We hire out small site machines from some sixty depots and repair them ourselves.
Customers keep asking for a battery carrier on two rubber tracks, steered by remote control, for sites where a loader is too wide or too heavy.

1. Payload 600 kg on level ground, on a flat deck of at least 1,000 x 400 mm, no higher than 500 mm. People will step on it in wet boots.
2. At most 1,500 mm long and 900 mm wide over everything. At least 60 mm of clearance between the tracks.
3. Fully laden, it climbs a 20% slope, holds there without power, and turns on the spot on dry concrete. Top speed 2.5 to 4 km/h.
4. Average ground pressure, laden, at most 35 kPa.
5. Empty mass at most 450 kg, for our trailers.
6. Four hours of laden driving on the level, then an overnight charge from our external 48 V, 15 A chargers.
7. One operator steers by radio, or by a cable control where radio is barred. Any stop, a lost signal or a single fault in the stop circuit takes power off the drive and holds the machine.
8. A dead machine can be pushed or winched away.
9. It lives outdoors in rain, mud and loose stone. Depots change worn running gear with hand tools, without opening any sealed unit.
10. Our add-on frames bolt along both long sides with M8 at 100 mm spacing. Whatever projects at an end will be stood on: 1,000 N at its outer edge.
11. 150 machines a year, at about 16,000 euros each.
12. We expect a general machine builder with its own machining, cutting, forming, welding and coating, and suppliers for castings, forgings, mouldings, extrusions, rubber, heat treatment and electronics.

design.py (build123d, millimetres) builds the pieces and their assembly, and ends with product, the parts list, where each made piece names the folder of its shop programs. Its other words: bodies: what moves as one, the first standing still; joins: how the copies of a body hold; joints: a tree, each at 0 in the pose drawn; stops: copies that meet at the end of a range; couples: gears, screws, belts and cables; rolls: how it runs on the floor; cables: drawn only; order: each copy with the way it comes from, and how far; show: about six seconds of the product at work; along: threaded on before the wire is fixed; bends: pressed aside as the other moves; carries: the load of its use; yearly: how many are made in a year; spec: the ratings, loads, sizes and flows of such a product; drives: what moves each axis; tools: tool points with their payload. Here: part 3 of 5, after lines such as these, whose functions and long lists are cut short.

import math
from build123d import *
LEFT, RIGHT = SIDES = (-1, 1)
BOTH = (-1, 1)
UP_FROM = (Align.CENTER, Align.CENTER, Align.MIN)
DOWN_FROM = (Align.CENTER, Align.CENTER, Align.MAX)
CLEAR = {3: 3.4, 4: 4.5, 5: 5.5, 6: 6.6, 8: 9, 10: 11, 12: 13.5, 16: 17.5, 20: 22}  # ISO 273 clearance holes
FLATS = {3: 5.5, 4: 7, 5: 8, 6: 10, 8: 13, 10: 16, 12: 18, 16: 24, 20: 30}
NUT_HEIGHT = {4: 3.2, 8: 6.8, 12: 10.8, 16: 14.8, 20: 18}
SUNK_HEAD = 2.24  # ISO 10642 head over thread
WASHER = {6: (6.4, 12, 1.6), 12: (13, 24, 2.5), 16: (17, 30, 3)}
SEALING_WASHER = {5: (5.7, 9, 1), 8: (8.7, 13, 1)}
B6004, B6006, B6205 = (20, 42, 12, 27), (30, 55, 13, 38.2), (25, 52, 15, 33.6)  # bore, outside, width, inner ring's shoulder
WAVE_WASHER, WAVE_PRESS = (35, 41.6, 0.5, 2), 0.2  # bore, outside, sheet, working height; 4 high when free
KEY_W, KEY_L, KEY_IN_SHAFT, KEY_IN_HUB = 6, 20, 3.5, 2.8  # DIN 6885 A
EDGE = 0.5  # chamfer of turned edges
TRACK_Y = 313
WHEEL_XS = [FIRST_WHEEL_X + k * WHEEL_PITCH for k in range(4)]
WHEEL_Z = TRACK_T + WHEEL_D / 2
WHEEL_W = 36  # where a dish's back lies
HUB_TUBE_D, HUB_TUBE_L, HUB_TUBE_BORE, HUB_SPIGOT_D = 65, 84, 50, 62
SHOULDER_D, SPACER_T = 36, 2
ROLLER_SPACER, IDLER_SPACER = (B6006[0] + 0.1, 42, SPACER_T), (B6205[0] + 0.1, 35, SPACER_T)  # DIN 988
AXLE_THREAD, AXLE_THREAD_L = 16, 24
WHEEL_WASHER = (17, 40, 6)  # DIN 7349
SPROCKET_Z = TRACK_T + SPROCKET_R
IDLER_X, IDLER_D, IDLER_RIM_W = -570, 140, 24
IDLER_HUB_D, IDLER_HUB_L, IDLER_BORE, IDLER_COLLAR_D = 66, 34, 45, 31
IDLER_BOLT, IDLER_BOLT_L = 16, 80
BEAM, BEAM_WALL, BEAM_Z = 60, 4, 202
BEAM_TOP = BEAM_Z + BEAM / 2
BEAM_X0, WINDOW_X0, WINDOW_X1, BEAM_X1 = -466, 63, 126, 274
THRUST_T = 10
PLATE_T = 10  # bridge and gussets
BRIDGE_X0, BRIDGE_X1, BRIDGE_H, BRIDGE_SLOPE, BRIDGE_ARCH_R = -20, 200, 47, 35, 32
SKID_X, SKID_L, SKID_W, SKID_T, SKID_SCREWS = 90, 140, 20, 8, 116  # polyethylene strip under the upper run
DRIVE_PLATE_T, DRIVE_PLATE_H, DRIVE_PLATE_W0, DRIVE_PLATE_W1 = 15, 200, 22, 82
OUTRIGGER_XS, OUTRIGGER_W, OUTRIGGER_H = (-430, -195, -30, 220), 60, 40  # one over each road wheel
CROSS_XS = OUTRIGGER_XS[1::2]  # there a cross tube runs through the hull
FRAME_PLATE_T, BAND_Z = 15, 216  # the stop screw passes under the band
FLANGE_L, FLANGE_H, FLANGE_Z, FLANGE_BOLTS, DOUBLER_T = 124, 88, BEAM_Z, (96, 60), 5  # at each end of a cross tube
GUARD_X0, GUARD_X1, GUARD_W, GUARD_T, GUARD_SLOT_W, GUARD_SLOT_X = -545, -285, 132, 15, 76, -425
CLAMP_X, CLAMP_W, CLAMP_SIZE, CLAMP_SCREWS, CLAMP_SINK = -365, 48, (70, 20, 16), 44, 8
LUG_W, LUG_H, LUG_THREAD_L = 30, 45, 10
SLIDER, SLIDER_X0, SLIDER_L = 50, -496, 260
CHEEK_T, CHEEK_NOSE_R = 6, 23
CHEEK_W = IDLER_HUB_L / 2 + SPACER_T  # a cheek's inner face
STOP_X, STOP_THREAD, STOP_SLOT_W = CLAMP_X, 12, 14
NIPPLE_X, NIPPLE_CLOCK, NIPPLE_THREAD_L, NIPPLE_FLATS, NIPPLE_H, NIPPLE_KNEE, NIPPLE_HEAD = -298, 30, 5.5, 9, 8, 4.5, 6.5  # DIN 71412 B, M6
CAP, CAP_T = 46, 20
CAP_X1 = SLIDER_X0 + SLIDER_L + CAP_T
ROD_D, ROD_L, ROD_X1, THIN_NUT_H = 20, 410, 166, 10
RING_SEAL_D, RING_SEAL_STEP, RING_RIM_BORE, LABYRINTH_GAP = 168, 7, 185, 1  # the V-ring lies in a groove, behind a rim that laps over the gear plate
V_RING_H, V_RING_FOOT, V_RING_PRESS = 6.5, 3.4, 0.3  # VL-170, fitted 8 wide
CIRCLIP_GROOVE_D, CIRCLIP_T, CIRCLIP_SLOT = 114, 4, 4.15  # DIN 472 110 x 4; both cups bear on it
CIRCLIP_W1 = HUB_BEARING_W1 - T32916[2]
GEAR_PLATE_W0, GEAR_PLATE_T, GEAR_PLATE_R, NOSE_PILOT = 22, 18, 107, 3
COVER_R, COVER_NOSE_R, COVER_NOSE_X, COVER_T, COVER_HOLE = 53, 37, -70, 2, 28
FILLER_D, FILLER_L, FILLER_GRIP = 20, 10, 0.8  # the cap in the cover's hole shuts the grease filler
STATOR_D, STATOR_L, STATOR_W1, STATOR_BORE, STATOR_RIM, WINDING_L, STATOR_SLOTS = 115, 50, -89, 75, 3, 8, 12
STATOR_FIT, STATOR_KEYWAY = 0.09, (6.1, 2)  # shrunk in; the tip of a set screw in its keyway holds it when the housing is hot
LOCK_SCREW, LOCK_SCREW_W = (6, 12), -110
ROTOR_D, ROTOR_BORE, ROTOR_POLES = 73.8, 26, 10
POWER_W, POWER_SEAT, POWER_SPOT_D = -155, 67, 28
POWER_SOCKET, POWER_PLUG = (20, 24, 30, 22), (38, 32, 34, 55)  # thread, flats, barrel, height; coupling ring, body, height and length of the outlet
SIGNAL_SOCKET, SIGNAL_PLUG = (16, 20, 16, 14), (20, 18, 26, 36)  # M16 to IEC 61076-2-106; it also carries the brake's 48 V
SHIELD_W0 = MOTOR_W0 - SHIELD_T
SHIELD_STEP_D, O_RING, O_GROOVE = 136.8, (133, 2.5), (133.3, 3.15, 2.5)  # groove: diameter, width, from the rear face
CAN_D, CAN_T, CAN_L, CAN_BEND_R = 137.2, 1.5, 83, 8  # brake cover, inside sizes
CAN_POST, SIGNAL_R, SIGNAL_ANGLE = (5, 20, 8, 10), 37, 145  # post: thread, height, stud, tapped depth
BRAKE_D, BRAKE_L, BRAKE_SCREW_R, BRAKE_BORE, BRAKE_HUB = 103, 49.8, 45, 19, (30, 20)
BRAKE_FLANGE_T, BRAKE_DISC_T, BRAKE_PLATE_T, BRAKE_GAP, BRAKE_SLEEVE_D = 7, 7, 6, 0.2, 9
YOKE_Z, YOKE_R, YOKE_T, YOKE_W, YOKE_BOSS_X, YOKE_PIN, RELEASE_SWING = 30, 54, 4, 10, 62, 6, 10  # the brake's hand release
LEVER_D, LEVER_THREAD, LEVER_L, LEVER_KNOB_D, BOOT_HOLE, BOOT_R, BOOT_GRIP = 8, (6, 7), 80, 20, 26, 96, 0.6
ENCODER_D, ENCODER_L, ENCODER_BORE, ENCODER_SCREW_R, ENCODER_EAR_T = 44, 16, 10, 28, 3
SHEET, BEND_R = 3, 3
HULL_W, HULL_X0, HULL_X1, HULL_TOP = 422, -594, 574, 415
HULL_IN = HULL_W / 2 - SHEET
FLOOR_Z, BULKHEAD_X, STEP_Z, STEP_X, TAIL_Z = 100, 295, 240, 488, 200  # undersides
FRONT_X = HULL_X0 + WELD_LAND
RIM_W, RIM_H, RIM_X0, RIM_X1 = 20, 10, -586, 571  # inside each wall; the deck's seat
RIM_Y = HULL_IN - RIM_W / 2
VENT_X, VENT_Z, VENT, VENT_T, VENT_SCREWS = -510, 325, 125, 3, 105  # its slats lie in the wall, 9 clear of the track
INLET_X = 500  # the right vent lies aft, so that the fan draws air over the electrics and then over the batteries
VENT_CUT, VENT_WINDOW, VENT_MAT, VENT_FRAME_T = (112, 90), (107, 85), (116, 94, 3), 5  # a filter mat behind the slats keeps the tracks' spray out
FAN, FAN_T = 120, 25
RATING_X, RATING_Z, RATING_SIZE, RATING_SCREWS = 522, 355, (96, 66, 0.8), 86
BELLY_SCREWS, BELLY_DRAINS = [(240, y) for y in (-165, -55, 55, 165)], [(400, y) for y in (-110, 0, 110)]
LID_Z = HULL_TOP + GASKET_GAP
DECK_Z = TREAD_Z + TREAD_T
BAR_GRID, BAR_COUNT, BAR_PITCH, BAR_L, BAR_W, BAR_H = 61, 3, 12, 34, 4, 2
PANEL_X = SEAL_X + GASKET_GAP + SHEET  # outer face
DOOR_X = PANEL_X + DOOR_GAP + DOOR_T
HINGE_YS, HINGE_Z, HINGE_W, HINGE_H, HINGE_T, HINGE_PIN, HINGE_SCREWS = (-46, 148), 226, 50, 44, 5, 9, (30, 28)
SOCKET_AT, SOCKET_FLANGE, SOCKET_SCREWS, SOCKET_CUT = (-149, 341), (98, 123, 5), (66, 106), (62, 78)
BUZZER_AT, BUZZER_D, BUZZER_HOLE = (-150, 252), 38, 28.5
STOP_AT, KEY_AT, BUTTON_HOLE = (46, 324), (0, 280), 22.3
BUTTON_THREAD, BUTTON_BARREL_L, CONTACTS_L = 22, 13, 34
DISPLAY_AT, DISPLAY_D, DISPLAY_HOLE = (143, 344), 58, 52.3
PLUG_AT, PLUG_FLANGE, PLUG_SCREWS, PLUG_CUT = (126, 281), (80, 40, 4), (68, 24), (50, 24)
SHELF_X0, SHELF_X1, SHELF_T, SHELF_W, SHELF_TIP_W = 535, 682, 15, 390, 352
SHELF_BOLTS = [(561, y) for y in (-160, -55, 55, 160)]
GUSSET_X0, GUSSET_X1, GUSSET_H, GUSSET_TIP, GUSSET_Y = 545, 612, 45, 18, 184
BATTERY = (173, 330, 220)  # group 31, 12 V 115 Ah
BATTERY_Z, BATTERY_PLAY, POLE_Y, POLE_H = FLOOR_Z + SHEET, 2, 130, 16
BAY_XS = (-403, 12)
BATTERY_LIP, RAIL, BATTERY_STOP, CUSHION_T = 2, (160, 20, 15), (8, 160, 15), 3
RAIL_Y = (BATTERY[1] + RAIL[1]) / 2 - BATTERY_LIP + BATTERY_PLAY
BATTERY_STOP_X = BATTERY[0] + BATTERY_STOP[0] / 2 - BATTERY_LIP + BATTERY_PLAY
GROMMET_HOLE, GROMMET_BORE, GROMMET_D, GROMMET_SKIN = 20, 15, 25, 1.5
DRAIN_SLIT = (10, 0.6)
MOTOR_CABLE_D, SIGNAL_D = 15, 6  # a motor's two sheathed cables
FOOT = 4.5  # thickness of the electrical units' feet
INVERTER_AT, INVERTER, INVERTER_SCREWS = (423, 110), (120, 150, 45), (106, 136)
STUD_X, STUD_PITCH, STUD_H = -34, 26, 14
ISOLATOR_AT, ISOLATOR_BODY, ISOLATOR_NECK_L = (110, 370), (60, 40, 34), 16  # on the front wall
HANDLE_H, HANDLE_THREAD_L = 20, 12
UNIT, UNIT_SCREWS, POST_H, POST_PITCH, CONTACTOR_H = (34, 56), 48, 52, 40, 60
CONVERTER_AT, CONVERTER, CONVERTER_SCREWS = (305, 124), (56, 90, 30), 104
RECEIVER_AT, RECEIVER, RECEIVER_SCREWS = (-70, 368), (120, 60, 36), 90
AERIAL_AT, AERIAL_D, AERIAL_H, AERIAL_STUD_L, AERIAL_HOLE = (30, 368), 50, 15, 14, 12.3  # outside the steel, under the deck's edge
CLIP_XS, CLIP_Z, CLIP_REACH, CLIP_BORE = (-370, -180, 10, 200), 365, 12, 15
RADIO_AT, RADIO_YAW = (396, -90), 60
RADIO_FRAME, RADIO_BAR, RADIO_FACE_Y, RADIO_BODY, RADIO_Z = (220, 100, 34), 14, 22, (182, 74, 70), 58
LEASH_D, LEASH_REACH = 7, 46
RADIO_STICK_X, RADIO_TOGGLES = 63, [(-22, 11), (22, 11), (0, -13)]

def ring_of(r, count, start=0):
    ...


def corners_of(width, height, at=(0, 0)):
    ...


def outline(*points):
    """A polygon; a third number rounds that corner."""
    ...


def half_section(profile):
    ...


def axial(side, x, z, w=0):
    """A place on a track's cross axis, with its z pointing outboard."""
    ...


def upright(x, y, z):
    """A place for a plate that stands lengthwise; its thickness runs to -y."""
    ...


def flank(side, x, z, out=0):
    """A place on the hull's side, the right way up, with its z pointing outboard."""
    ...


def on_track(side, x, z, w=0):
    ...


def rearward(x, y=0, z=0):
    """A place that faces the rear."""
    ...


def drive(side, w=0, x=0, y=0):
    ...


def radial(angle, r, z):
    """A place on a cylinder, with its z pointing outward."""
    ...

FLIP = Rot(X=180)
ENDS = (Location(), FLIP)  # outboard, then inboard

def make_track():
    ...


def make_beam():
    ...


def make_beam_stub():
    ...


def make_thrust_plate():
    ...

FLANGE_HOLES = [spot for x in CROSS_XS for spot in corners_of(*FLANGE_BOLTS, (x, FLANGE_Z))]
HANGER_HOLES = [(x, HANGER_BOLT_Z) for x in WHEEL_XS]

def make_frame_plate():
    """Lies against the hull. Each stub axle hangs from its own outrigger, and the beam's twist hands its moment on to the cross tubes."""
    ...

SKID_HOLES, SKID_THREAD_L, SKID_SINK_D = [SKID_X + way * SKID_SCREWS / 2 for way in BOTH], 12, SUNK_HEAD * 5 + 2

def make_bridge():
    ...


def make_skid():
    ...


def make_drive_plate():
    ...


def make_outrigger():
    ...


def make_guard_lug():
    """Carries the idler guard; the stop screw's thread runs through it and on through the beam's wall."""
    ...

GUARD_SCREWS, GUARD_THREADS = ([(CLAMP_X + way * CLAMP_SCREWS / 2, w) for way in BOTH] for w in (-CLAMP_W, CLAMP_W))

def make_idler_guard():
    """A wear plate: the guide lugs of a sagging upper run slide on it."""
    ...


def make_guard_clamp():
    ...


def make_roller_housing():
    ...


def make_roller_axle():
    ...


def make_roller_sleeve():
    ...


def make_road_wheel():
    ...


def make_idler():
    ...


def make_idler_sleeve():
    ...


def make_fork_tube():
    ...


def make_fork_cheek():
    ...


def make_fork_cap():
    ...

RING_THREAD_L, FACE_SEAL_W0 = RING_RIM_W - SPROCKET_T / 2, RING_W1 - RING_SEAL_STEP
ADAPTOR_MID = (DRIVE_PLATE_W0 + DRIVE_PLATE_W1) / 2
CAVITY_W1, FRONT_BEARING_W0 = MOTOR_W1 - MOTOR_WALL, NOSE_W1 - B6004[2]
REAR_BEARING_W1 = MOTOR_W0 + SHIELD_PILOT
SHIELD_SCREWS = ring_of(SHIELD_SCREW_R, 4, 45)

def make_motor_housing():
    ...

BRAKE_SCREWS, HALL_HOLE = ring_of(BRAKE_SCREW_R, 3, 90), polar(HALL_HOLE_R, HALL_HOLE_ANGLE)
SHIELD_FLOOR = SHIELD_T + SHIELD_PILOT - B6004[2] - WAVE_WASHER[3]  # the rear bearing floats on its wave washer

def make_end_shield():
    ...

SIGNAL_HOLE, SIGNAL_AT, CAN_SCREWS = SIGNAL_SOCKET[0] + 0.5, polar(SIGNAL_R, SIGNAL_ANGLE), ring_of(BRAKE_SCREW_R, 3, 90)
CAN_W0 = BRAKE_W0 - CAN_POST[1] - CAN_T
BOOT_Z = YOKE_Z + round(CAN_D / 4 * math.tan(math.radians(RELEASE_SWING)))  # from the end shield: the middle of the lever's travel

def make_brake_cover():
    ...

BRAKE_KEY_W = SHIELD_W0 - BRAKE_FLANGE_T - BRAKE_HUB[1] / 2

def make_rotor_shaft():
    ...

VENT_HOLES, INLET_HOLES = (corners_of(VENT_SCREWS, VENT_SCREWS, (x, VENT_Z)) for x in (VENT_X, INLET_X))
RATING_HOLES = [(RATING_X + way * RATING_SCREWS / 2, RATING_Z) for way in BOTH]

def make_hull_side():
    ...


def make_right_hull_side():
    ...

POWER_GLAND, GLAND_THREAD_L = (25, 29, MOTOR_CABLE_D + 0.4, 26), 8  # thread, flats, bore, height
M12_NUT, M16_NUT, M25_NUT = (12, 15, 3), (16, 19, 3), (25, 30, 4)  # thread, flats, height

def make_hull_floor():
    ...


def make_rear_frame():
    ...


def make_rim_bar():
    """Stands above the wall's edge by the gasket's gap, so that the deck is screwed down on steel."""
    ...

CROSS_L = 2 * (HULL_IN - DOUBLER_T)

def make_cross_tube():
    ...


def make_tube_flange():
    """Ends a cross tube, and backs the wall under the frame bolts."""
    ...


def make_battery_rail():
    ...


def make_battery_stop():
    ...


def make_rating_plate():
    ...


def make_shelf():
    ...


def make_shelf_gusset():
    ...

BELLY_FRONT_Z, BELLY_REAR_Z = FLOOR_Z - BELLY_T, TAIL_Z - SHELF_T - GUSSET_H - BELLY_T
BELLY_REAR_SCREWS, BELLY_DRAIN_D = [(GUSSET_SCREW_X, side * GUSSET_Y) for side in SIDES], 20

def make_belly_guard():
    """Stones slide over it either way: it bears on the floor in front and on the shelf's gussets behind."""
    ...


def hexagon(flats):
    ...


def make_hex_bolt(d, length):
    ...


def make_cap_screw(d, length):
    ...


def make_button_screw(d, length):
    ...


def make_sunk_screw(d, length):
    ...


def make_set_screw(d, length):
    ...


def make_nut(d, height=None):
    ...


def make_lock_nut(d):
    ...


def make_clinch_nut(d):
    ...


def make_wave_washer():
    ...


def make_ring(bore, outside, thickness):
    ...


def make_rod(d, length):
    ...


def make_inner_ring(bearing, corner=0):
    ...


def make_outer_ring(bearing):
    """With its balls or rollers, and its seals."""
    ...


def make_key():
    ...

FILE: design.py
def make_face_seal():
    """A V-ring as it sits, stretched by 10 % onto the ring gear; its lip runs on the gear plate."""
    r, out = RING_SEAL_D / 2, RING_SEAL_D / 2 + V_RING_H
    high = GEAR_PLATE_W0 - FACE_SEAL_W0 + V_RING_PRESS
    with BuildPart() as seal:
        revolve(half_section([(r, 0), (out, 0), (out, V_RING_FOOT), (out - 4, V_RING_FOOT + 0.6), (out, high - 1.4), (out - 0.6, high), (r + 1, V_RING_FOOT + 1.6), (r, V_RING_FOOT + 1.6)]), Axis.Z)
    return seal.part


def make_o_ring(bore, cord):
    with BuildPart() as ring:
        Torus((bore + cord) / 2, cord / 2)
    return ring.part


def grommet_section():
    hole, bore, flange = GROMMET_HOLE / 2, GROMMET_BORE / 2, GROMMET_D / 2
    return half_section([(bore, 2), (bore, 0), (0, 0), (0, -GROMMET_SKIN), (bore, -GROMMET_SKIN), (bore, -SHEET - 2), (flange, -SHEET - 2, 0.8), (flange, -SHEET),
                         (hole, -SHEET), (hole, 0), (flange, 0), (flange, 2, 0.8)])


def make_grommet():
    """A blind grommet, whose skin is pierced for the cable and closes round it."""
    with BuildPart() as grommet:
        revolve(grommet_section(), Axis.Z)
        Hole(SIGNAL_D / 2)
    return grommet.part


def make_drain_plug():
    """Water seeps out through the slit in its skin."""
    with BuildPart() as plug:
        revolve(grommet_section(), Axis.Z)
        Box(*DRAIN_SLIT, 2 * SHEET, mode=Mode.SUBTRACT)
    return plug.part


def make_filler_cap():
    stem, head = (FILLER_D + FILLER_GRIP) / 2, COVER_HOLE / 2 - 0.3
    with BuildPart() as cap:
        revolve(half_section([(stem - 4, -FILLER_L), (stem, -FILLER_L, 1), (stem, 0), (head, 0), (head, COVER_T, EDGE), (0, COVER_T), (0, 0), (stem - 4, 0)]), Axis.Z)
    return cap.part


def make_grease_nipple():
    knee, bead = Location((0, 0, NIPPLE_KNEE), (0, 45, 0)), NIPPLE_HEAD / 2
    with BuildPart() as head:
        revolve(half_section([(0, 0), (3, 0), (3, 5), (2.5, 6.4), (2.5, 7.8), (bead, 8.8), (bead, 9.9), (1.6, 12.5), (0, 12.5)]), Axis.Z)
    with BuildPart() as nipple:
        extrude(hexagon(NIPPLE_FLATS), NIPPLE_H)
        Cylinder(6 / 2, NIPPLE_THREAD_L, align=DOWN_FROM)
        add(knee * head.part)
        Cylinder(1.25, NIPPLE_THREAD_L, align=DOWN_FROM, mode=Mode.SUBTRACT)
    return nipple.part


def make_gland(thread, flats, bore, height):
    with BuildPart() as gland:
        extrude(hexagon(flats), 4)
        revolve(half_section([(0, -GLAND_THREAD_L), (thread / 2, -GLAND_THREAD_L), (thread / 2, 7), (flats / 2, 7), (flats / 2, height, 3), (0, height)]), Axis.Z)
        Hole(bore / 2)
    return gland.part


def make_gland_nut(thread, flats, height):
    with BuildPart() as nut:
        extrude(hexagon(flats), height)
        Hole(thread / 2)
    return nut.part


def keyed_barrel(d):
    with BuildSketch() as shape:
        Circle(d / 2)
        with Locations((0, d / 2)):
            Rectangle(d / 5, d / 4, mode=Mode.SUBTRACT)
    return shape.sketch


def make_round_socket(thread, flats, barrel, height):
    with BuildPart() as socket:
        extrude(hexagon(flats), 4)
        Cylinder(thread / 2, GLAND_THREAD_L, align=DOWN_FROM)
        extrude(Pos(Z=4) * keyed_barrel(barrel), height - 4)
    return socket.part


def make_angled_plug(socket, ring, body, rise, reach):
    """It sits on that socket, and its cable leaves along x."""
    barrel, height = socket[2:]
    with BuildPart() as plug:
        revolve(half_section([(0, 6), (ring / 2, 6, 1), (ring / 2, height + 2, 0.5), (body / 2, height + 2), (body / 2, rise + body / 2, body / 8), (0, rise + body / 2)]), Axis.Z)
        with Locations(radial(0, 0, rise)):
            Cylinder(0.35 * body, reach, align=UP_FROM)
        extrude(keyed_barrel(barrel), height, mode=Mode.SUBTRACT)
    return plug.part


def make_standoff(d, height, stud, depth):
    with BuildPart() as post:
        extrude(hexagon(FLATS[d]), height)
        Cylinder(d / 2, stud, align=DOWN_FROM)
        with Locations((0, 0, height)):
            Hole(d / 2, depth)
    return post.part


# ================================================================ bought: motor kit, brake, encoder
def make_stator():
    with BuildPart() as stack:
        with BuildSketch():
            Circle(STATOR_D / 2)
            Circle(STATOR_BORE / 2, mode=Mode.SUBTRACT)
            with PolarLocations(STATOR_BORE / 2, STATOR_SLOTS):
                Rectangle(5, 3, mode=Mode.SUBTRACT)
            with Locations((STATOR_D / 2, 0)):
                Rectangle(2 * STATOR_KEYWAY[1], STATOR_KEYWAY[0], mode=Mode.SUBTRACT)
        extrude(amount=STATOR_L)
    return stack.part


def make_end_winding():
    with BuildPart() as coils:
        with BuildSketch():
            Circle(STATOR_D / 2 - STATOR_RIM)
            Circle(STATOR_BORE / 2 + 3, mode=Mode.SUBTRACT)
        extrude(amount=WINDING_L / 2)
        with PolarLocations((STATOR_D + STATOR_BORE) / 4, STATOR_SLOTS, 180 / STATOR_SLOTS):
            Box(10, 18, WINDING_L, align=UP_FROM)
    return coils.part


HALL_T, HALL_SENSOR = 1.6, (2, 2.8, WINDING_L + 3)
HALL_SENSOR_R, PHASE_PAD_R = STATOR_BORE / 2 + 1.2, STATOR_BORE / 2 + 5


def make_hall_board():
    """Its sensors stand in the mouths of every fourth slot, so that the rotor passes through it."""
    with BuildPart() as board:
        Cylinder(STATOR_D / 2 - STATOR_RIM - 1, HALL_T, align=UP_FROM)
        Hole(STATOR_BORE / 2)
        with PolarLocations(HALL_SENSOR_R, 3):
            Box(*HALL_SENSOR, align=DOWN_FROM)
    return board.part


def make_magnet_rotor():
    with BuildPart() as magnets:
        with BuildSketch():
            Circle(ROTOR_D / 2)
            Circle(ROTOR_BORE / 2, mode=Mode.SUBTRACT)
            with PolarLocations(ROTOR_D / 2, ROTOR_POLES):
                Rectangle(6, 3, mode=Mode.SUBTRACT)
        extrude(amount=STATOR_L)
    return magnets.part


ENCODER_SCREWS, POST_HOLES = ring_of(ENCODER_SCREW_R, 2, 90), [(x, -y) for x, y in CAN_SCREWS]
BRAKE_COIL_Z = BRAKE_FLANGE_T + BRAKE_DISC_T + BRAKE_PLATE_T + BRAKE_GAP


def make_brake_body():
    swing, reach = math.radians(RELEASE_SWING), YOKE_R + YOKE_T
    released = YOKE_Z + YOKE_W / 2 / math.cos(swing) + reach * math.tan(swing)
    with BuildPart() as body:
        Cylinder(BRAKE_D / 2, BRAKE_FLANGE_T, align=UP_FROM)
        with Locations((0, 0, BRAKE_COIL_Z)):
            Cylinder(BRAKE_D / 2, BRAKE_L - BRAKE_COIL_Z, align=UP_FROM)
        with Locations(upright(0, 0, YOKE_Z)):  # the yoke's pins
            Cylinder(YOKE_PIN / 2, 2 * reach)
            Cylinder(YOKE_W / 2, 2 * YOKE_R - 0.6)
        for low, high in ((BRAKE_COIL_Z, YOKE_Z - YOKE_W / 2), (released, BRAKE_L)):  # and its stops
            with Locations((0, 0, low)):
                Box(reach, 8, high - low, align=(Align.MIN, Align.CENTER, Align.MIN))
        with Locations(*[(x, y, BRAKE_L) for x, y in POST_HOLES]):
            Hole(CAN_POST[0] / 2, CAN_POST[3])
        with Locations(*BRAKE_SCREWS):
            Cylinder(BRAKE_SLEEVE_D / 2, BRAKE_L, align=UP_FROM)
            Hole(5.3 / 2)
        Hole(BRAKE_HUB[0] / 2 + 0.5)
        with Locations(*[(x, y, BRAKE_L) for x, y in ENCODER_SCREWS]):
            Hole(3 / 2, 8)
    return body.part


def make_brake_yoke():
    """Pushed inboard, it draws the armature off the disc and latches; its tie bolts and latch lie inside the brake"""
    with BuildPart() as yoke:
        with BuildSketch(Plane.XY.offset(YOKE_Z)):
            Circle(YOKE_R + YOKE_T)
            Circle(YOKE_R, mode=Mode.SUBTRACT)
            with Locations((-YOKE_PIN, 0)):
                Rectangle(BRAKE_D, 2 * BRAKE_D, align=(Align.MIN, Align.CENTER), mode=Mode.INTERSECT)
            with Locations((YOKE_R, 0)):
                Rectangle(YOKE_BOSS_X - YOKE_R, 2 * LEVER_D, align=(Align.MIN, Align.CENTER))
        extrude(amount=YOKE_W / 2, both=True)
        with Locations(upright(0, 0, YOKE_Z)):
            Hole(YOKE_PIN / 2 + 0.05)
        with Locations(radial(0, YOKE_BOSS_X, YOKE_Z)):
            Hole(LEVER_THREAD[0] / 2, YOKE_W)
    return yoke.part


def make_release_lever():
    with BuildPart() as lever:
        Cylinder(LEVER_THREAD[0] / 2, LEVER_THREAD[1], align=DOWN_FROM)
        Cylinder(LEVER_D / 2, LEVER_L, align=UP_FROM)
        with Locations((0, 0, LEVER_L)):
            Sphere(LEVER_KNOB_D / 2)
    return lever.part


def make_release_boot():
    """Its groove grips the cover's wall, and its tip the lever."""
    wall, cover = CAN_D / 2, Pos(Z=SHIELD_W0 - CAN_W0) * FLIP * make_brake_cover()
    outside = [(wall - 4, BOOT_Z, BOOT_HOLE + 6), (wall + 4, BOOT_Z, BOOT_HOLE + 6), (BOOT_R, YOKE_Z, LEVER_D + 4)]
    inside = [(wall - 4, BOOT_Z, BOOT_HOLE - 3), (wall + 4, BOOT_Z, BOOT_HOLE - 3), (BOOT_R - 4, YOKE_Z, LEVER_D - BOOT_GRIP), (BOOT_R, YOKE_Z, LEVER_D - BOOT_GRIP)]
    with BuildPart() as boot:
        for sections, mode in ((outside, Mode.ADD), (inside, Mode.SUBTRACT)):
            for x, z, d in sections:
                with BuildSketch(rearward(x, 0, z)):
                    Circle(d / 2)
            loft(ruled=True, mode=mode)
        add(cover, mode=Mode.SUBTRACT)
    return boot.part


def make_brake_armature():
    with BuildPart() as plate:
        with Locations((0, 0, BRAKE_COIL_Z - BRAKE_PLATE_T)):
            Cylinder(BRAKE_D / 2 - 0.5, BRAKE_PLATE_T, align=UP_FROM)
        Hole(BRAKE_HUB[0] / 2 + 0.5)
        with Locations(*BRAKE_SCREWS):
            Hole(BRAKE_SLEEVE_D / 2 + 0.2)
    return plate.part


def make_brake_disc():
    with BuildPart() as disc:
        with Locations((0, 0, BRAKE_FLANGE_T + BRAKE_GAP / 2)):
            Cylinder(BRAKE_SCREW_R - BRAKE_SLEEVE_D / 2 - 1, BRAKE_DISC_T, align=UP_FROM)
            Cylinder(BRAKE_HUB[0] / 2, BRAKE_HUB[1], align=UP_FROM)
        Hole(BRAKE_BORE / 2)
        Box(BRAKE_BORE / 2 + KEY_IN_HUB, KEY_W, BRAKE_L, align=(Align.MIN, Align.CENTER, Align.MIN), mode=Mode.SUBTRACT)
    return disc.part


def make_encoder_case():
    with BuildPart() as case:
        with BuildSketch():
            SlotCenterToCenter(2 * ENCODER_SCREW_R, 10, rotation=90)
        extrude(amount=ENCODER_EAR_T)
        Cylinder(ENCODER_D / 2, ENCODER_L, align=UP_FROM)
        with Locations((0, 0, 2)):
            Cylinder(ENCODER_D / 2 - 4, ENCODER_L - 4, align=UP_FROM, mode=Mode.SUBTRACT)
        Cylinder(ENCODER_BORE / 2 + 3.2, 2, align=UP_FROM, mode=Mode.SUBTRACT)
        with Locations(*ENCODER_SCREWS):
            Hole(CLEAR[3] / 2)
    return case.part


def make_encoder_disc():
    with BuildPart() as disc:
        Cylinder(ENCODER_BORE / 2 + 3, ENCODER_L - 4, align=UP_FROM)
        with Locations((0, 0, ENCODER_L / 2)):
            Cylinder(ENCODER_D / 2 - 5, 1)
        Hole(ENCODER_BORE / 2)
    return disc.part


# ================================================================ bought: batteries and electrical units
def make_battery():
    """The plus pole lies at +y."""
    length, width, height = BATTERY
    with BuildPart() as battery:
        with BuildSketch():
            RectangleRounded(length - 2 * BATTERY_LIP, width - 2 * BATTERY_LIP, 6)
        extrude(amount=height - 25)
        with BuildSketch(Plane.XY.offset(height - 25)):
            RectangleRounded(length, width, 8)
        extrude(amount=25)
        with Locations(*[(0, way * POLE_Y, height) for way in BOTH]):
            Cylinder(10, POLE_H / 2, align=UP_FROM)
            Cylinder(FLATS[8] / 2, POLE_H, align=UP_FROM)
    return battery.part


SIGNAL_SOCKETS = corners_of(30, 90, (20, 0))  # on an inverter's top
SIGNAL_SOCKET_H = 10


def make_inverter():
    """Studs, from -y: B+, U, V, W, B-."""
    length, width, height = INVERTER
    with BuildPart() as inverter:
        with BuildSketch():
            RectangleRounded(length, width, 5)
            with GridLocations(*INVERTER_SCREWS, 2, 2):
                Circle(CLEAR[5] / 2, mode=Mode.SUBTRACT)
        extrude(amount=FOOT)
        with BuildSketch():
            RectangleRounded(length - 28, width - 6, 6)
        extrude(amount=height)
        with Locations((STUD_X, 0, height)):
            with GridLocations(0, STUD_PITCH, 1, 5):
                Cylinder(7, STUD_H / 2, align=UP_FROM)
                Cylinder(5, STUD_H, align=UP_FROM)
        with Locations(*[(x, y, height) for x, y in SIGNAL_SOCKETS]):
            Box(14, 24, SIGNAL_SOCKET_H, align=UP_FROM)
    return inverter.part


def make_power_unit(height):
    """A fuse holder or contactor: a body on two feet, with a post at each end."""
    with BuildPart() as unit:
        with BuildSketch():
            RectangleRounded(UNIT_SCREWS + 14, 20, 4)
            with GridLocations(UNIT_SCREWS, 0, 2, 1):
                Circle(CLEAR[5] / 2, mode=Mode.SUBTRACT)
        extrude(amount=FOOT)
        with BuildSketch():
            RectangleRounded(*UNIT, 4)
        extrude(amount=POST_H - 18)
        with BuildSketch():
            RectangleRounded(UNIT[0] - 4, POST_PITCH - 20, 3)
        extrude(amount=height)
        with GridLocations(0, POST_PITCH, 1, 2):
            Cylinder(6, POST_H, align=UP_FROM)
    return unit.part


def make_isolator():
    """Its body lies behind z = 0, and its neck goes through the wall."""
    with BuildPart() as isolator:
        with BuildSketch():
            RectangleRounded(*ISOLATOR_BODY[:2], 8)
        extrude(amount=-ISOLATOR_BODY[2])
        Cylinder(BUTTON_THREAD / 2, ISOLATOR_NECK_L, align=UP_FROM)
        with GridLocations(POST_PITCH, 0, 2, 1):
            Cylinder(6, POST_H, align=DOWN_FROM)
        with Locations((0, 0, ISOLATOR_NECK_L)):
            Hole(4 / 2, HANDLE_THREAD_L)
    return isolator.part


def make_isolator_handle():
    with BuildPart() as handle:
        with Locations((0, 0, ISOLATOR_NECK_L)):
            Cylinder(8, 6, align=UP_FROM)
        with BuildSketch(Plane.XY.offset(ISOLATOR_NECK_L + 6)):
            SlotOverall(50, 12)
        extrude(amount=HANDLE_H - 6)
        Hole(CLEAR[4] / 2)
    return handle.part

def make_footed_unit(size, screws):
    """A box with a foot at each end."""
    with BuildPart() as unit:
        with BuildSketch():
            RectangleRounded(size[0], screws + 14, 4)
            with GridLocations(0, screws, 1, 2):
                Circle(CLEAR[5] / 2, mode=Mode.SUBTRACT)
        extrude(amount=FOOT)
        Box(*size, align=UP_FROM)
    return unit.part


def make_converter():
    case = make_footed_unit(CONVERTER, CONVERTER_SCREWS)
    with BuildPart() as converter:
        add(case)
        with Locations((0, 0, CONVERTER[2])):
            with GridLocations(8, 0, 5, 1):
                Box(4, CONVERTER[1] - 36, 8, mode=Mode.SUBTRACT)
    return converter.part


RECEIVER_THREAD_L = 10


def make_receiver():
    with BuildPart() as receiver:
        with BuildSketch():
            RectangleRounded(*RECEIVER[:2], 6)
        extrude(amount=RECEIVER[2])
        fillet(receiver.edges().group_by(Axis.Z)[-1], 3)
        with GridLocations(RECEIVER_SCREWS, 0, 2, 1):
            Cylinder(5 / 2, RECEIVER_THREAD_L, align=UP_FROM, mode=Mode.SUBTRACT)
    return receiver.part


def make_cable_clip():
    with BuildPart() as clip:
        Box(24, 24, 3, align=UP_FROM)
        with BuildSketch(Plane.YZ):
            with Locations((0, CLIP_REACH)):
                Circle(CLIP_BORE / 2 + 2)
                Circle(CLIP_BORE / 2, mode=Mode.SUBTRACT)
        extrude(amount=4, both=True)
    return clip.part


def make_vent():
    with BuildPart() as vent:
        with BuildSketch():
            RectangleRounded(VENT, VENT, 4)
        extrude(amount=VENT_T)
        with BuildSketch():
            RectangleRounded(VENT_CUT[0] - 0.6, VENT_CUT[1] - 0.6, 2)
        extrude(amount=-SHEET)
        Box(*VENT_WINDOW, VENT, mode=Mode.SUBTRACT)
        with BuildSketch(Plane.YZ):  # slats that shed the rain
            with GridLocations(14, 0, 6, 1):
                Polygon((-6.5, VENT_T), (-3.5, VENT_T), (6.5, -SHEET), (3.5, -SHEET), align=None)
        extrude(amount=VENT_WINDOW[0] / 2, both=True, dir=(1, 0, 0))
        Box(3, VENT_WINDOW[1], VENT_T + SHEET)
        with Locations((0, 0, VENT_T)):
            with GridLocations(VENT_SCREWS, VENT_SCREWS, 2, 2):
                CounterSinkHole(CLEAR[4] / 2, SUNK_HEAD * 4 / 2, counter_sink_angle=90)
    return vent.part


def make_vent_mat():
    with BuildPart() as mat:
        Box(*VENT_MAT, align=UP_FROM)
    return mat.part


def make_vent_frame():
    """Holds the mat against the inside of the wall."""
    with BuildPart() as frame:
        with BuildSketch():
            RectangleRounded(VENT, VENT, 4)
            with GridLocations(VENT_WINDOW[0] / 2, 0, 2, 1):
                Rectangle(VENT_WINDOW[0] / 2 - 3, VENT_WINDOW[1], mode=Mode.SUBTRACT)
            with GridLocations(VENT_SCREWS, VENT_SCREWS, 2, 2):
                Circle(CLEAR[4] / 2, mode=Mode.SUBTRACT)
        extrude(amount=VENT_FRAME_T)
        Box(*VENT_MAT, align=UP_FROM, mode=Mode.SUBTRACT)
    return frame.part


def make_fan():
    with BuildPart() as fan:
        with BuildSketch():
            RectangleRounded(FAN, FAN, 6)
            Circle(FAN / 2 - 2.5, mode=Mode.SUBTRACT)
            with GridLocations(VENT_SCREWS, VENT_SCREWS, 2, 2):
                Circle(CLEAR[4] / 2, mode=Mode.SUBTRACT)
        extrude(amount=FAN_T)
        with Locations((0, 0, 1)):
            Cylinder(21, FAN_T - 1, align=UP_FROM)
        with Locations((0, 0, FAN_T - 1.5)):
            Box(FAN - 2, 5, 3)
        with Locations(*[Rot(Z=360 * k / 7) * Pos(36, 0, 11) * Rot(X=35) for k in range(7)]):
            Box(36, 24, 1.5)
    return fan.part


# ================================================================ bought: rear panel fittings; z = 0 is the face that they stand on
def make_socket_housing():
    with BuildPart() as housing:
        with BuildSketch():
            RectangleRounded(*SOCKET_FLANGE[:2], 7)
            with GridLocations(*SOCKET_SCREWS, 2, 2):
                Circle(CLEAR[4] / 2, mode=Mode.SUBTRACT)
        extrude(amount=SOCKET_FLANGE[2])
        with BuildSketch():
            RectangleRounded(78, 88, 6)
        extrude(amount=22)
        Box(SOCKET_CUT[0] - 2, SOCKET_CUT[1] - 6, 26, align=DOWN_FROM)
        with Locations((-43, 0, 12)):  # hinge block
            Box(10, 16, 16)
        with Locations((0, 0, 22)):
            Box(60, 70, 14, align=DOWN_FROM, mode=Mode.SUBTRACT)
        with Locations((0, 0, 8)):
            with GridLocations(26, 30, 2, 2):
                Cylinder(3, 12, align=UP_FROM)
    return housing.part


def make_socket_lid():
    with BuildPart() as lid:
        with BuildSketch(Plane.XY.offset(22)):
            RectangleRounded(84, 92, 7)
        extrude(amount=20)
        fillet(lid.edges().group_by(Axis.Z)[-1], 3)
        with Locations(*[(-45, way * 11.2, 22) for way in BOTH]):
            Box(10, 6, 28)
    return lid.part


def make_socket_lever():
    with BuildPart() as lever:
        extrude(Plane.XZ * outline((14, 8, 4), (44, 10, 4), (52, 16, 4), (52, 64, 4), (43, 64, 3), (43, 28), (14, 20, 4)), 49, both=True)
        with Locations(upright(21, 0, 14.5)):  # pivot heads
            Cylinder(4.5, 102)
        with Locations((43, 0, 0)):
            Box(100, 88, 100, align=(Align.MAX, Align.CENTER, Align.MIN), mode=Mode.SUBTRACT)
        with Locations((43, 0, 21.8)):
            Box(100, 92.4, 100, align=(Align.MAX, Align.CENTER, Align.MIN), mode=Mode.SUBTRACT)
    return lever.part


def make_plug_base():
    with BuildPart() as base:
        with BuildSketch():
            RectangleRounded(*PLUG_FLANGE[:2], 4)
            with GridLocations(*PLUG_SCREWS, 2, 2):
                Circle(CLEAR[4] / 2, mode=Mode.SUBTRACT)
        extrude(amount=PLUG_FLANGE[2])
        with BuildSketch():
            RectangleRounded(56, 36, 4)
        extrude(amount=26)
        Box(PLUG_CUT[0] - 2, PLUG_CUT[1] - 2, 14, align=DOWN_FROM)
    return base.part


def make_plug_hood():
    with BuildPart() as hood:
        with BuildSketch(Plane.XY.offset(26)):
            RectangleRounded(56, 40, 5)
        extrude(amount=42)
        fillet(hood.edges().group_by(Axis.Z)[-1], 5)
        with Locations((0, 0, 68)):
            Cylinder(14, 13, align=UP_FROM)
        chamfer(hood.edges().group_by(Axis.Z)[-1], 2)
    return hood.part


def make_plug_latch():
    with BuildPart() as latch:
        with BuildSketch(Plane.YZ.offset(-29.5)):
            with Locations((0, 26)):
                Circle(17)
                Rectangle(34, 34, align=(Align.MAX, Align.CENTER), mode=Mode.SUBTRACT)
            with Locations((0, 26)):
                SlotOverall(34, 10, rotation=90)
            with Locations((0, 24)):
                Rectangle(27, 12, align=(Align.MIN, Align.CENTER))
        extrude(amount=59)
        with Locations((0, 21, 0)):
            Box(56, 100, 100, align=(Align.CENTER, Align.MAX, Align.MIN), mode=Mode.SUBTRACT)
    return latch.part


def make_latch_grip():
    with BuildPart() as grip:
        extrude(Plane.YZ * outline((27, 18), (33, 18, 2), (40, 44, 2), (35, 46, 2), (27, 30)), 29.5, both=True)
    return grip.part


def make_hinge_leaf(up):
    """The lower leaf (up = -1) lies on the panel, the upper one on the door; y = 0 is the pin."""
    low, knuckle = (DOOR_X - PANEL_X) * (up > 0), HINGE_W / 3
    with BuildPart() as leaf:
        with BuildSketch(Plane.XY.offset(low)):
            with Locations((0, up * (HINGE_H / 4 + 2.5))):
                RectangleRounded(HINGE_W, HINGE_H / 2 - 5, 3)
            with Locations(*[(way * HINGE_SCREWS[0] / 2, up * HINGE_SCREWS[1] / 2) for way in BOTH]):
                Circle(CLEAR[4] / 2, mode=Mode.SUBTRACT)
        extrude(amount=HINGE_T)
        with Locations(*[(x, 0, HINGE_PIN) for x in ((0,) if up > 0 else (-knuckle, knuckle))]):
            Cylinder(4.8, knuckle, rotation=(0, 90, 0))
            with Locations((0, up * 4.5)):
                Box(knuckle - 6, 7, HINGE_PIN - low - 1, align=DOWN_FROM)
    return leaf.part


def make_panel_fitting(bezel, height, barrel, depth, dimple):
    """A round fitting with a bezel in front and a threaded barrel behind."""
    with BuildPart() as fitting:
        revolve(half_section([(0, -depth), (barrel / 2, -depth), (barrel / 2, 0), (bezel / 2, 0), (bezel / 2, height, height / 3), (dimple / 2, height), (dimple / 2, height - 2), (0, height - 2)]), Axis.Z)
    return fitting.part


def make_ring_nut(thread, outside):
    with BuildPart() as nut:
        Cylinder(outside / 2, 6, align=DOWN_FROM)
        with PolarLocations(outside / 2, 12):
            Hole(1.2)
        Hole(thread / 2)
    return nut.part


def make_stop_head():
    with BuildPart() as head:
        revolve(Plane.XZ * outline((0, 18), (9, 18), (9, 26), (19, 26, 2), (19, 41, 11), (0, 41)), Axis.Z)
    return head.part


def make_contact_block():
    with BuildPart() as block:
        Box(29, 29, 6, align=DOWN_FROM)
        with GridLocations(10, 0, 2, 1):
            Box(9.6, 38, CONTACTS_L, align=DOWN_FROM)
    return block.part


def make_switch_key():
    """The lock barrel, with its key and a spare one on the ring."""
    with BuildPart() as key:
        with Locations((0, 0, 7)):
            Cylinder(9.4, 3.5, align=UP_FROM)
            Box(8, 2, 14, align=UP_FROM)
        with BuildSketch(Plane.XZ):
            with Locations((0, 30)):
                RectangleRounded(24, 22, 6)
        extrude(amount=2.5, both=True)
        with Locations(Location((0, -7, 36), (0, 90, 0))):
            Torus(8, 0.8)
        with BuildSketch(Plane.XY.offset(35)):
            with Locations(Location((-4, -22), -35)):
                RectangleRounded(22, 24, 5)
                with Locations((-22, 0)):
                    Rectangle(26, 7)
        extrude(amount=3)
    return key.part


# ================================================================ bought: transmitter; it lies with its controls facing -y
def radio_outline(width, height, corner, waist):
    """A rounded rectangle whose lower side curves in to the operator's waist."""
    x, z = width / 2, height / 2
    return outline((x, z, corner), (-x, z, corner), (-x, -z, 0.9 * corner), (-0.55 * x, -z, corner), (-0.3 * x, waist - z, corner),
                   (0.3 * x, waist - z, corner), (0.55 * x, -z, corner), (x, -z, 0.9 * corner))


def radio_leash():
    """The cord on the start key, which hangs down to the deck."""
    x, y, floor = -RADIO_BODY[0] / 2 - 7, RADIO_FACE_Y + 9, LEASH_D / 2 - RADIO_Z + 0.2
    with BuildPart(mode=Mode.PRIVATE) as leash:
        with BuildLine() as path:
            FilletPolyline((x + 4, y, -10), (x - 16, y, -10), (x - LEASH_REACH + 10, y, floor), (x - LEASH_REACH, y, floor), radius=6)
        with BuildSketch(Plane(path.line @ 0, z_dir=path.line % 0)):
            Circle(LEASH_D / 2)
        sweep()
    return leash.part


def make_radio_case():
    width, height, depth = RADIO_BODY
    with BuildPart() as case:
        loft([Plane.XZ.offset(-RADIO_FACE_Y - y) * radio_outline(width * share, height, 16, 7) for y, share in ((0, 1), (18, 1), (depth, 0.6))], ruled=True)
        with Locations(*[upright(way * RADIO_STICK_X, RADIO_FACE_Y, 2) for way in BOTH]):  # joysticks in their boots
            Cone(19, 11, 10, align=UP_FROM)
            Cylinder(6, 20, align=UP_FROM)
            with Locations((0, 0, 18)):
                Cone(12, 14, 14, align=UP_FROM)
        with Locations(*[Location((way * width / 2, RADIO_FACE_Y + 9, -10), (0, 90, 0)) for way in BOTH]):  # start and stop buttons
            Cylinder(8, 14)
        with Locations(*[(way * 52, RADIO_FACE_Y + depth / 2 - 4, -RADIO_Z) for way in BOTH]):  # belly rests
            Box(18, depth - 12, RADIO_Z - 24, align=UP_FROM)
        add(radio_leash())
        add([upright(x, RADIO_FACE_Y, z) * make_radio_toggle() for x, z in RADIO_TOGGLES], mode=Mode.SUBTRACT)
    return case.part


def make_radio_guard():
    width, height, corner = RADIO_FRAME
    with BuildPart() as guard:
        with BuildSketch(Plane.XZ):
            add(radio_outline(width, height, corner, 8))
            add(radio_outline(width - 2 * RADIO_BAR, height - 2 * RADIO_BAR + 6, corner - RADIO_BAR + 3, 8), mode=Mode.SUBTRACT)
        extrude(amount=-RADIO_FACE_Y)
        fillet(guard.faces().sort_by(Axis.Y)[0].edges(), 4)
        with Locations((0, RADIO_FACE_Y, RADIO_BODY[1] / 2), (0, RADIO_FACE_Y, 5 - RADIO_BODY[1] / 2)):
            Box(60, 6, 8, align=(Align.CENTER, Align.MAX, Align.CENTER))
        with BuildSketch(Plane.XZ.offset(-4)):  # belt loops
            with Locations(*[(way * 72, 7 - RADIO_Z) for way in BOTH]):
                SlotOverall(58, 14)
                SlotOverall(50, 6, mode=Mode.SUBTRACT)
        extrude(amount=-RADIO_FACE_Y + 6)
    return guard.part


def make_radio_toggle():
    with BuildPart() as toggle:
        extrude(hexagon(12), 3)
        Cylinder(4, 16)
        with Locations((0, 0, -3)):  # the switch, behind the face
            Box(13, 10, 14, align=DOWN_FROM)
        with Locations((0, 0, 8)):
            Cone(1.8, 2.6, 13, align=UP_FROM)
    return toggle.part


# ================================================================ places
ROLLERS = [axial(side, x, WHEEL_Z) for side in SIDES for x in WHEEL_XS]
ROLLER_ENDS = [roller * end for roller in ROLLERS for end in ENDS]
IDLERS = [axial(side, IDLER_X, BEAM_Z) for side in SIDES]
IDLER_ENDS = [idler * end for idler in IDLERS for end in ENDS]
ADAPTOR_X = BEAM_X1 + DRIVE_PLATE_T
ADAPTORS = [Plane((ADAPTOR_X, side * (TRACK_Y + ADAPTOR_MID), SPROCKET_Z), x_dir=(0, 0, side), z_dir=(-1, 0, 0)).location for side in SIDES]
DRIVE_PLATES = [Plane((ADAPTOR_X - DRIVE_PLATE_T * (side > 0), side * TRACK_Y, SPROCKET_Z), x_dir=(0, side, 0), z_dir=(side, 0, 0)).location for side in SIDES]
BRAKES = [drive(side, SHIELD_W0) * FLIP for side in SIDES]
HUB_BEARINGS = [drive(side, CIRCLIP_W1 - CIRCLIP_T / 2) * end * Pos(Z=CIRCLIP_T / 2) for side in SIDES for end in ENDS]
POWER_SOCKETS = [drive(side) * radial(180, POWER_SEAT, POWER_W) for side in SIDES]
SIGNAL_SEATS = [drive(side, CAN_W0, *SIGNAL_AT) * FLIP * Rot(Z=90 * side) for side in SIDES]
CAN_SEATS = [drive(side, CAN_W0, x, y) * FLIP for side in SIDES for x, y in CAN_SCREWS]
VENTS = [flank(side, x, VENT_Z) for side, x in zip(SIDES, (VENT_X, INLET_X))]
BEHIND_WALL = Pos(Z=-SHEET) * FLIP
FLANGE_SEATS, HANGER_SEATS = ([flank(side, x, z, -backing) * BEHIND_WALL for side in SIDES for x, z in spots] for spots, backing in ((FLANGE_HOLES, DOUBLER_T), (HANGER_HOLES, 0)))
DECK_SEAL_T = SEALING_WASHER[8][2]
KEY_SEAT = Rot(Y=90)
CLAMP_TOP = BEAM_TOP + GUARD_T + CLAMP_SIZE[2]
ADJUSTER_X = WINDOW_X1 - NUT_HEIGHT[ROD_D]
SHELF_Z = TAIL_Z - SHELF_T
BATTERY_TURNS = (180, 0, 180, 0)
TIE_RODS = [(x, way * RAIL_Y) for x in BAY_XS for way in BOTH]
CUSHIONS = ([Pos(x, y - math.copysign(RAIL[1] / 2, y), BATTERY_Z + RAIL[2] / 2) * Rot(X=math.copysign(90, y)) for x, y in TIE_RODS]
            + [Pos(x + way * (BATTERY_STOP_X - BATTERY_STOP[0] / 2), 0, BATTERY_Z + RAIL[2] / 2) * Rot(Z=-90 * way) * Rot(X=90) for x in BAY_XS for way in BOTH])
CLIPS = [flank(side, x, CLIP_Z, -SHEET) * FLIP for side in SIDES for x in CLIP_XS]
SOCKET, BUZZER = rearward(PANEL_X, *SOCKET_AT), rearward(PANEL_X, *BUZZER_AT)
STOP, KEY, DISPLAY, PLUG = (rearward(DOOR_X, *at) for at in (STOP_AT, KEY_AT, DISPLAY_AT, PLUG_AT))
BUZZER_THREAD, BUZZER_L, DISPLAY_THREAD, DISPLAY_L = 28, 25, 52, 45
ISOLATOR = rearward(FRONT_X + SHEET, *ISOLATOR_AT) * FLIP
AERIAL = rearward(FRONT_X, *AERIAL_AT) * FLIP
RADIO = Pos(*RADIO_AT, DECK_Z + BAR_H + RADIO_Z) * Rot(Z=RADIO_YAW)


def along_beam(side, x):
    return rearward(x, side * TRACK_Y, BEAM_Z)


def in_beam(side, x):
    """A place on a beam's axis, with its y pointing inboard."""
    return on_track(side, x, BEAM_Z) * Rot(X=90 + 90 * side)


def copies(piece, places):
    return [place * piece for place in places]


if __name__ == "__main__":
    assembly = Compound(children=[
        Location() * make_hull_floor(),  # Hull floor-1
        upright(0, -HULL_IN, 0) * make_hull_side(),  # Hull side-1
        upright(0, HULL_W / 2, 0) * make_right_hull_side(),  # Right hull side-1
        rearward(HULL_X1) * make_rear_frame(),  # Rear frame-1
        *copies(make_rim_bar(), [Pos(RIM_X0, side * RIM_Y, LID_Z - RIM_H) for side in SIDES]),  # Rim bar
        *copies(make_cross_tube(), [upright(x, CROSS_L / 2, BEAM_Z) for x in CROSS_XS]),  # Cross tube
        *copies(make_tube_flange(), [flank(side, x, FLANGE_Z) * BEHIND_WALL for x in CROSS_XS for side in SIDES]),  # Tube flange
        *copies(make_battery_rail(), [Pos(x, y, BATTERY_Z) for x, y in TIE_RODS]),  # Battery rail
        *copies(make_battery_stop(), [Pos(x + way * BATTERY_STOP_X, 0, BATTERY_Z) for x in BAY_XS for way in BOTH]),  # Battery stop
        flank(LEFT, RATING_X, RATING_Z) * make_rating_plate(),  # Rating plate-1
        *copies(make_button_screw(3, 5), [flank(LEFT, x, z, RATING_SIZE[2]) for x, z in RATING_HOLES]),  # Rating screw
        Pos(Z=SHELF_Z) * make_shelf(),  # Shelf-1
        *copies(make_shelf_gusset(), [upright(0, side * GUSSET_Y + PLATE_T / 2, SHELF_Z) for side in SIDES]),  # Shelf gusset
        *copies(make_hex_bolt(10, 16), [Pos(x, y, TAIL_Z + SHEET) for x, y in SHELF_BOLTS]),  # Shelf bolt
        Location() * make_belly_guard(),  # Belly guard-1
        *copies(make_clinch_nut(6), [Pos(x, y, FLOOR_Z + SHEET) for x, y in BELLY_SCREWS]),  # Belly nut
        *copies(make_sunk_screw(6, 16), [Pos(x, y, BELLY_FRONT_Z) * FLIP for x, y in BELLY_SCREWS]),  # Belly screw
        *copies(make_button_screw(6, 16), [Pos(x, y, BELLY_REAR_Z) * FLIP for x, y in BELLY_REAR_SCREWS]),  # Gusset screw
        *copies(make_vent(), VENTS),  # Vent
        *copies(make_vent_mat(), [vent * BEHIND_WALL for vent in VENTS]),  # Vent mat
        *copies(make_vent_frame(), [vent * BEHIND_WALL for vent in VENTS]),  # Vent frame
        VENTS[0] * BEHIND_WALL * Pos(Z=VENT_FRAME_T) * make_fan(),  # Fan-1
        *copies(make_sunk_screw(4, 45), [flank(LEFT, x, z, VENT_T) for x, z in VENT_HOLES]),  # Fan screw
        *copies(make_sunk_screw(4, 20), [flank(RIGHT, x, z, VENT_T) for x, z in INLET_HOLES]),  # Vent screw
        *copies(make_lock_nut(4), [flank(side, x, z, -VENT_FRAME_T - fan) * BEHIND_WALL for side, spots, fan in ((LEFT, VENT_HOLES, FAN_T), (RIGHT, INLET_HOLES, 0)) for x, z in spots]),  # Vent nut

        *copies(make_frame_plate(), [upright(0, y, 0) for y in (-HULL_W / 2, HULL_W / 2 + FRAME_PLATE_T)]),  # Frame plate
        *copies(make_beam(), [in_beam(side, BEAM_X0) for side in SIDES]),  # Beam
        *copies(make_thrust_plate(), [along_beam(side, WINDOW_X1) for side in SIDES]),  # Thrust plate
        *copies(make_beam_stub(), [on_track(side, WINDOW_X1 + THRUST_T, BEAM_Z) for side in SIDES]),  # Beam stub
        *copies(make_drive_plate(), DRIVE_PLATES),  # Drive plate
        *copies(make_bridge(), [upright(0, side * TRACK_Y + PLATE_T / 2, BEAM_TOP) for side in SIDES]),  # Bridge
        *copies(make_outrigger(), [flank(side, x, BEAM_Z, FRAME_PLATE_T) for side in SIDES for x in OUTRIGGER_XS]),  # Outrigger
        *copies(make_ring(*WASHER[12]), FLANGE_SEATS),  # Frame washer
        *copies(make_hex_bolt(12, 25), [seat * Pos(Z=WASHER[12][2]) for seat in FLANGE_SEATS]),  # Frame bolt
        *copies(make_ring(*WASHER[12]), HANGER_SEATS),  # Hanger washer
        *copies(make_hex_bolt(12, 20), [seat * Pos(Z=WASHER[12][2]) for seat in HANGER_SEATS]),  # Hanger bolt
        *copies(make_guard_lug(), [on_track(side, CLAMP_X, BEAM_TOP) * Rot(Z=90 + 90 * side) * Pos(Y=(BEAM + LUG_W) / 2) for side in SIDES]),  # Guard lug
        *copies(make_idler_guard(), [on_track(LEFT, 0, BEAM_TOP + GUARD_T) * FLIP, on_track(RIGHT, 0, BEAM_TOP)]),  # Idler guard
        *copies(make_guard_clamp(), [on_track(side, CLAMP_X, CLAMP_TOP, way * CLAMP_W) for side in SIDES for way in BOTH]),  # Guard clamp
        *copies(make_cap_screw(6, 30), [on_track(side, x, CLAMP_TOP - CLAMP_SINK, w) for side in SIDES for x, w in GUARD_SCREWS]),  # Guard screw
        *copies(make_cap_screw(6, 20), [on_track(side, x, CLAMP_TOP - CLAMP_SINK, w) for side in SIDES for x, w in GUARD_THREADS]),  # Clamp screw
        *copies(make_skid(), [on_track(side, SKID_X, BEAM_TOP + BRIDGE_H) for side in SIDES]),  # Skid
        *copies(make_sunk_screw(5, 16), [on_track(side, x, BEAM_TOP + BRIDGE_H + SKID_T - 1) for side in SIDES for x in SKID_HOLES]),  # Skid screw
        *copies(make_track(), [on_track(side, 0, 0) for side in SIDES]),  # Track

        *copies(make_roller_housing(), ROLLERS),  # Roller housing
        *copies(make_outer_ring(B6006), [end * Pos(Z=HUB_TUBE_L / 2 - B6006[2]) for end in ROLLER_ENDS]),  # Roller bearing outer ring
        *copies(make_inner_ring(B6006, 1), [end * Pos(Z=HUB_TUBE_L / 2 - B6006[2]) for end in ROLLER_ENDS]),  # Roller bearing inner ring
        *copies(make_roller_axle(), ROLLERS),  # Roller axle
        *copies(make_roller_sleeve(), ROLLERS),  # Roller sleeve
        *copies(make_road_wheel(), [end * Pos(Z=WHEEL_W) for end in ROLLER_ENDS]),  # Road wheel
        *copies(make_ring(*ROLLER_SPACER), [roller * Pos(Z=HUB_TUBE_L / 2) for roller in ROLLERS]),  # Roller spacer
        *copies(make_ring(*WHEEL_WASHER), [roller * Pos(Z=HUB_TUBE_L / 2 + SPACER_T) for roller in ROLLERS]),  # Wheel washer
        *copies(make_hex_bolt(AXLE_THREAD, 25), [roller * Pos(Z=HUB_TUBE_L / 2 + SPACER_T + WHEEL_WASHER[2]) for roller in ROLLERS]),  # Wheel bolt

        *copies(make_fork_tube(), [in_beam(side, SLIDER_X0) for side in SIDES]),  # Fork tube
        *copies(make_fork_cheek(), [end * Pos(Z=CHEEK_W) for end in IDLER_ENDS]),  # Fork cheek
        *copies(make_fork_cap(), [along_beam(side, CAP_X1 - CAP_T) for side in SIDES]),  # Fork cap
        *copies(make_rod(ROD_D, ROD_L), [along_beam(side, ROD_X1) for side in SIDES]),  # Tension rod
        *copies(make_nut(ROD_D, THIN_NUT_H), [along_beam(side, CAP_X1) for side in SIDES]),  # Rod jam nut
        *copies(make_nut(ROD_D), [along_beam(side, ADJUSTER_X) for side in SIDES]),  # Adjusting nut
        *copies(make_nut(ROD_D, THIN_NUT_H), [along_beam(side, ADJUSTER_X - THIN_NUT_H) for side in SIDES]),  # Adjuster lock nut
        *copies(make_hex_bolt(STOP_THREAD, 40), [axial(side, STOP_X, BEAM_Z, -BEAM / 2 - LUG_W) * FLIP for side in SIDES]),  # Stop screw
        *copies(make_ring(*WASHER[6]), [axial(side, NIPPLE_X, BEAM_Z, BEAM / 2) for side in SIDES]),  # Nipple washer
        *copies(make_grease_nipple(), [axial(side, NIPPLE_X, BEAM_Z, BEAM / 2 + WASHER[6][2]) * Rot(Z=side * NIPPLE_CLOCK) for side in SIDES]),  # Grease nipple
        *copies(make_idler(), IDLERS),  # Idler
        *copies(make_outer_ring(B6205), [end * Pos(Z=IDLER_HUB_L / 2 - B6205[2]) for end in IDLER_ENDS]),  # Idler bearing outer ring
        *copies(make_inner_ring(B6205), [end * Pos(Z=IDLER_HUB_L / 2 - B6205[2]) for end in IDLER_ENDS]),  # Idler bearing inner ring
        *copies(make_idler_sleeve(), IDLERS),  # Idler sleeve
        *copies(make_ring(*IDLER_SPACER), [end * Pos(Z=IDLER_HUB_L / 2) for end in IDLER_ENDS]),  # Idler spacer
        *copies(make_ring(*WASHER[16]), [end * Pos(Z=CHEEK_W + CHEEK_T) for end in IDLER_ENDS]),  # Idler washer
        *copies(make_hex_bolt(IDLER_BOLT, IDLER_BOLT_L), [idler * FLIP * Pos(Z=CHEEK_W + CHEEK_T + WASHER[16][2]) for idler in IDLERS]),  # Idler bolt
        *copies(make_lock_nut(IDLER_BOLT), [idler * Pos(Z=CHEEK_W + CHEEK_T + WASHER[16][2]) for idler in IDLERS]),  # Idler nut

        *copies(make_motor_housing(), [drive(side) for side in SIDES]),  # Motor housing
        *copies(make_stator(), [drive(side, STATOR_W1 - STATOR_L) for side in SIDES]),  # Stator
        *copies(make_set_screw(*LOCK_SCREW), [drive(side) * radial(0, STATOR_D / 2 - STATOR_KEYWAY[1] + LOCK_SCREW[1], LOCK_SCREW_W) for side in SIDES]),  # Stator screw
        *copies(make_end_winding(), [drive(side, STATOR_W1 - STATOR_L / 2) * end * Pos(Z=STATOR_L / 2) for side in SIDES for end in ENDS]),  # End winding
        *copies(make_hall_board(), [drive(side, STATOR_W1 - STATOR_L - WINDING_L) * FLIP for side in SIDES]),  # Hall board
        *copies(make_rotor_shaft(), [drive(side) for side in SIDES]),  # Rotor shaft
        *copies(make_magnet_rotor(), [drive(side, STATOR_W1 - STATOR_L) for side in SIDES]),  # Magnet rotor
        *copies(make_outer_ring(B6004), [drive(side, w) for side in SIDES for w in (FRONT_BEARING_W0, REAR_BEARING_W1 - B6004[2])]),  # Motor bearing outer ring
        *copies(make_inner_ring(B6004), [drive(side, w) for side in SIDES for w in (FRONT_BEARING_W0, REAR_BEARING_W1 - B6004[2])]),  # Motor bearing inner ring
        *copies(make_end_shield(), [drive(side, SHIELD_W0) for side in SIDES]),  # End shield
        *copies(make_wave_washer(), [drive(side, SHIELD_W0 + SHIELD_FLOOR - WAVE_PRESS) for side in SIDES]),  # Bearing spring
        *copies(make_cap_screw(5, 30), [drive(side, SHIELD_W0, x, y) * FLIP for side in SIDES for x, y in SHIELD_SCREWS]),  # Shield screw
        *copies(make_o_ring(*O_RING), [drive(side, SHIELD_W0 + O_GROOVE[2] + O_GROOVE[1] / 2) for side in SIDES]),  # Cover O-ring
        *copies(make_key(), [drive(side, BRAKE_KEY_W) * KEY_SEAT * Pos(Z=BRAKE_BORE / 2 - KEY_IN_SHAFT) for side in SIDES]),  # Brake key
        *copies(make_brake_body(), BRAKES),  # Brake body
        *copies(make_brake_armature(), BRAKES),  # Brake armature
        *copies(make_brake_yoke(), BRAKES),  # Brake yoke
        *copies(make_release_lever(), [brake * radial(0, YOKE_BOSS_X, YOKE_Z) for brake in BRAKES]),  # Release lever
        *copies(make_release_boot(), BRAKES),  # Release boot
        *copies(make_brake_disc(), BRAKES),  # Brake disc
        *copies(make_cap_screw(5, 60), [brake * Pos(x, y, BRAKE_L) for brake in BRAKES for x, y in BRAKE_SCREWS]),  # Brake screw
        *copies(make_encoder_case(), [brake * Pos(Z=BRAKE_L) for brake in BRAKES]),  # Encoder case
        *copies(make_encoder_disc(), [brake * Pos(Z=BRAKE_L) for brake in BRAKES]),  # Encoder disc
        *copies(make_cap_screw(3, 8), [brake * Pos(x, y, BRAKE_L + ENCODER_EAR_T) for brake in BRAKES for x, y in ENCODER_SCREWS]),  # Encoder screw
        *copies(make_brake_cover(), [drive(side, CAN_W0) for side in SIDES]),  # Brake cover
        *copies(make_standoff(*CAN_POST), [brake * Pos(x, y, BRAKE_L) for brake in BRAKES for x, y in POST_HOLES]),  # Cover post
        *copies(make_ring(*SEALING_WASHER[5]), CAN_SEATS),  # Cover washer
        *copies(make_button_screw(5, 10), [seat * Pos(Z=SEALING_WASHER[5][2]) for seat in CAN_SEATS]),  # Brake cover screw
        *copies(make_round_socket(*SIGNAL_SOCKET), SIGNAL_SEATS),  # Signal socket
        *copies(make_angled_plug(SIGNAL_SOCKET, *SIGNAL_PLUG), SIGNAL_SEATS),  # Signal plug
        *copies(make_gland_nut(*M16_NUT), [drive(side, CAN_W0 + CAN_T, *SIGNAL_AT) for side in SIDES]),  # Gland nut
        *copies(make_round_socket(*POWER_SOCKET), POWER_SOCKETS),  # Power socket
        *copies(make_angled_plug(POWER_SOCKET, *POWER_PLUG), POWER_SOCKETS),  # Power plug
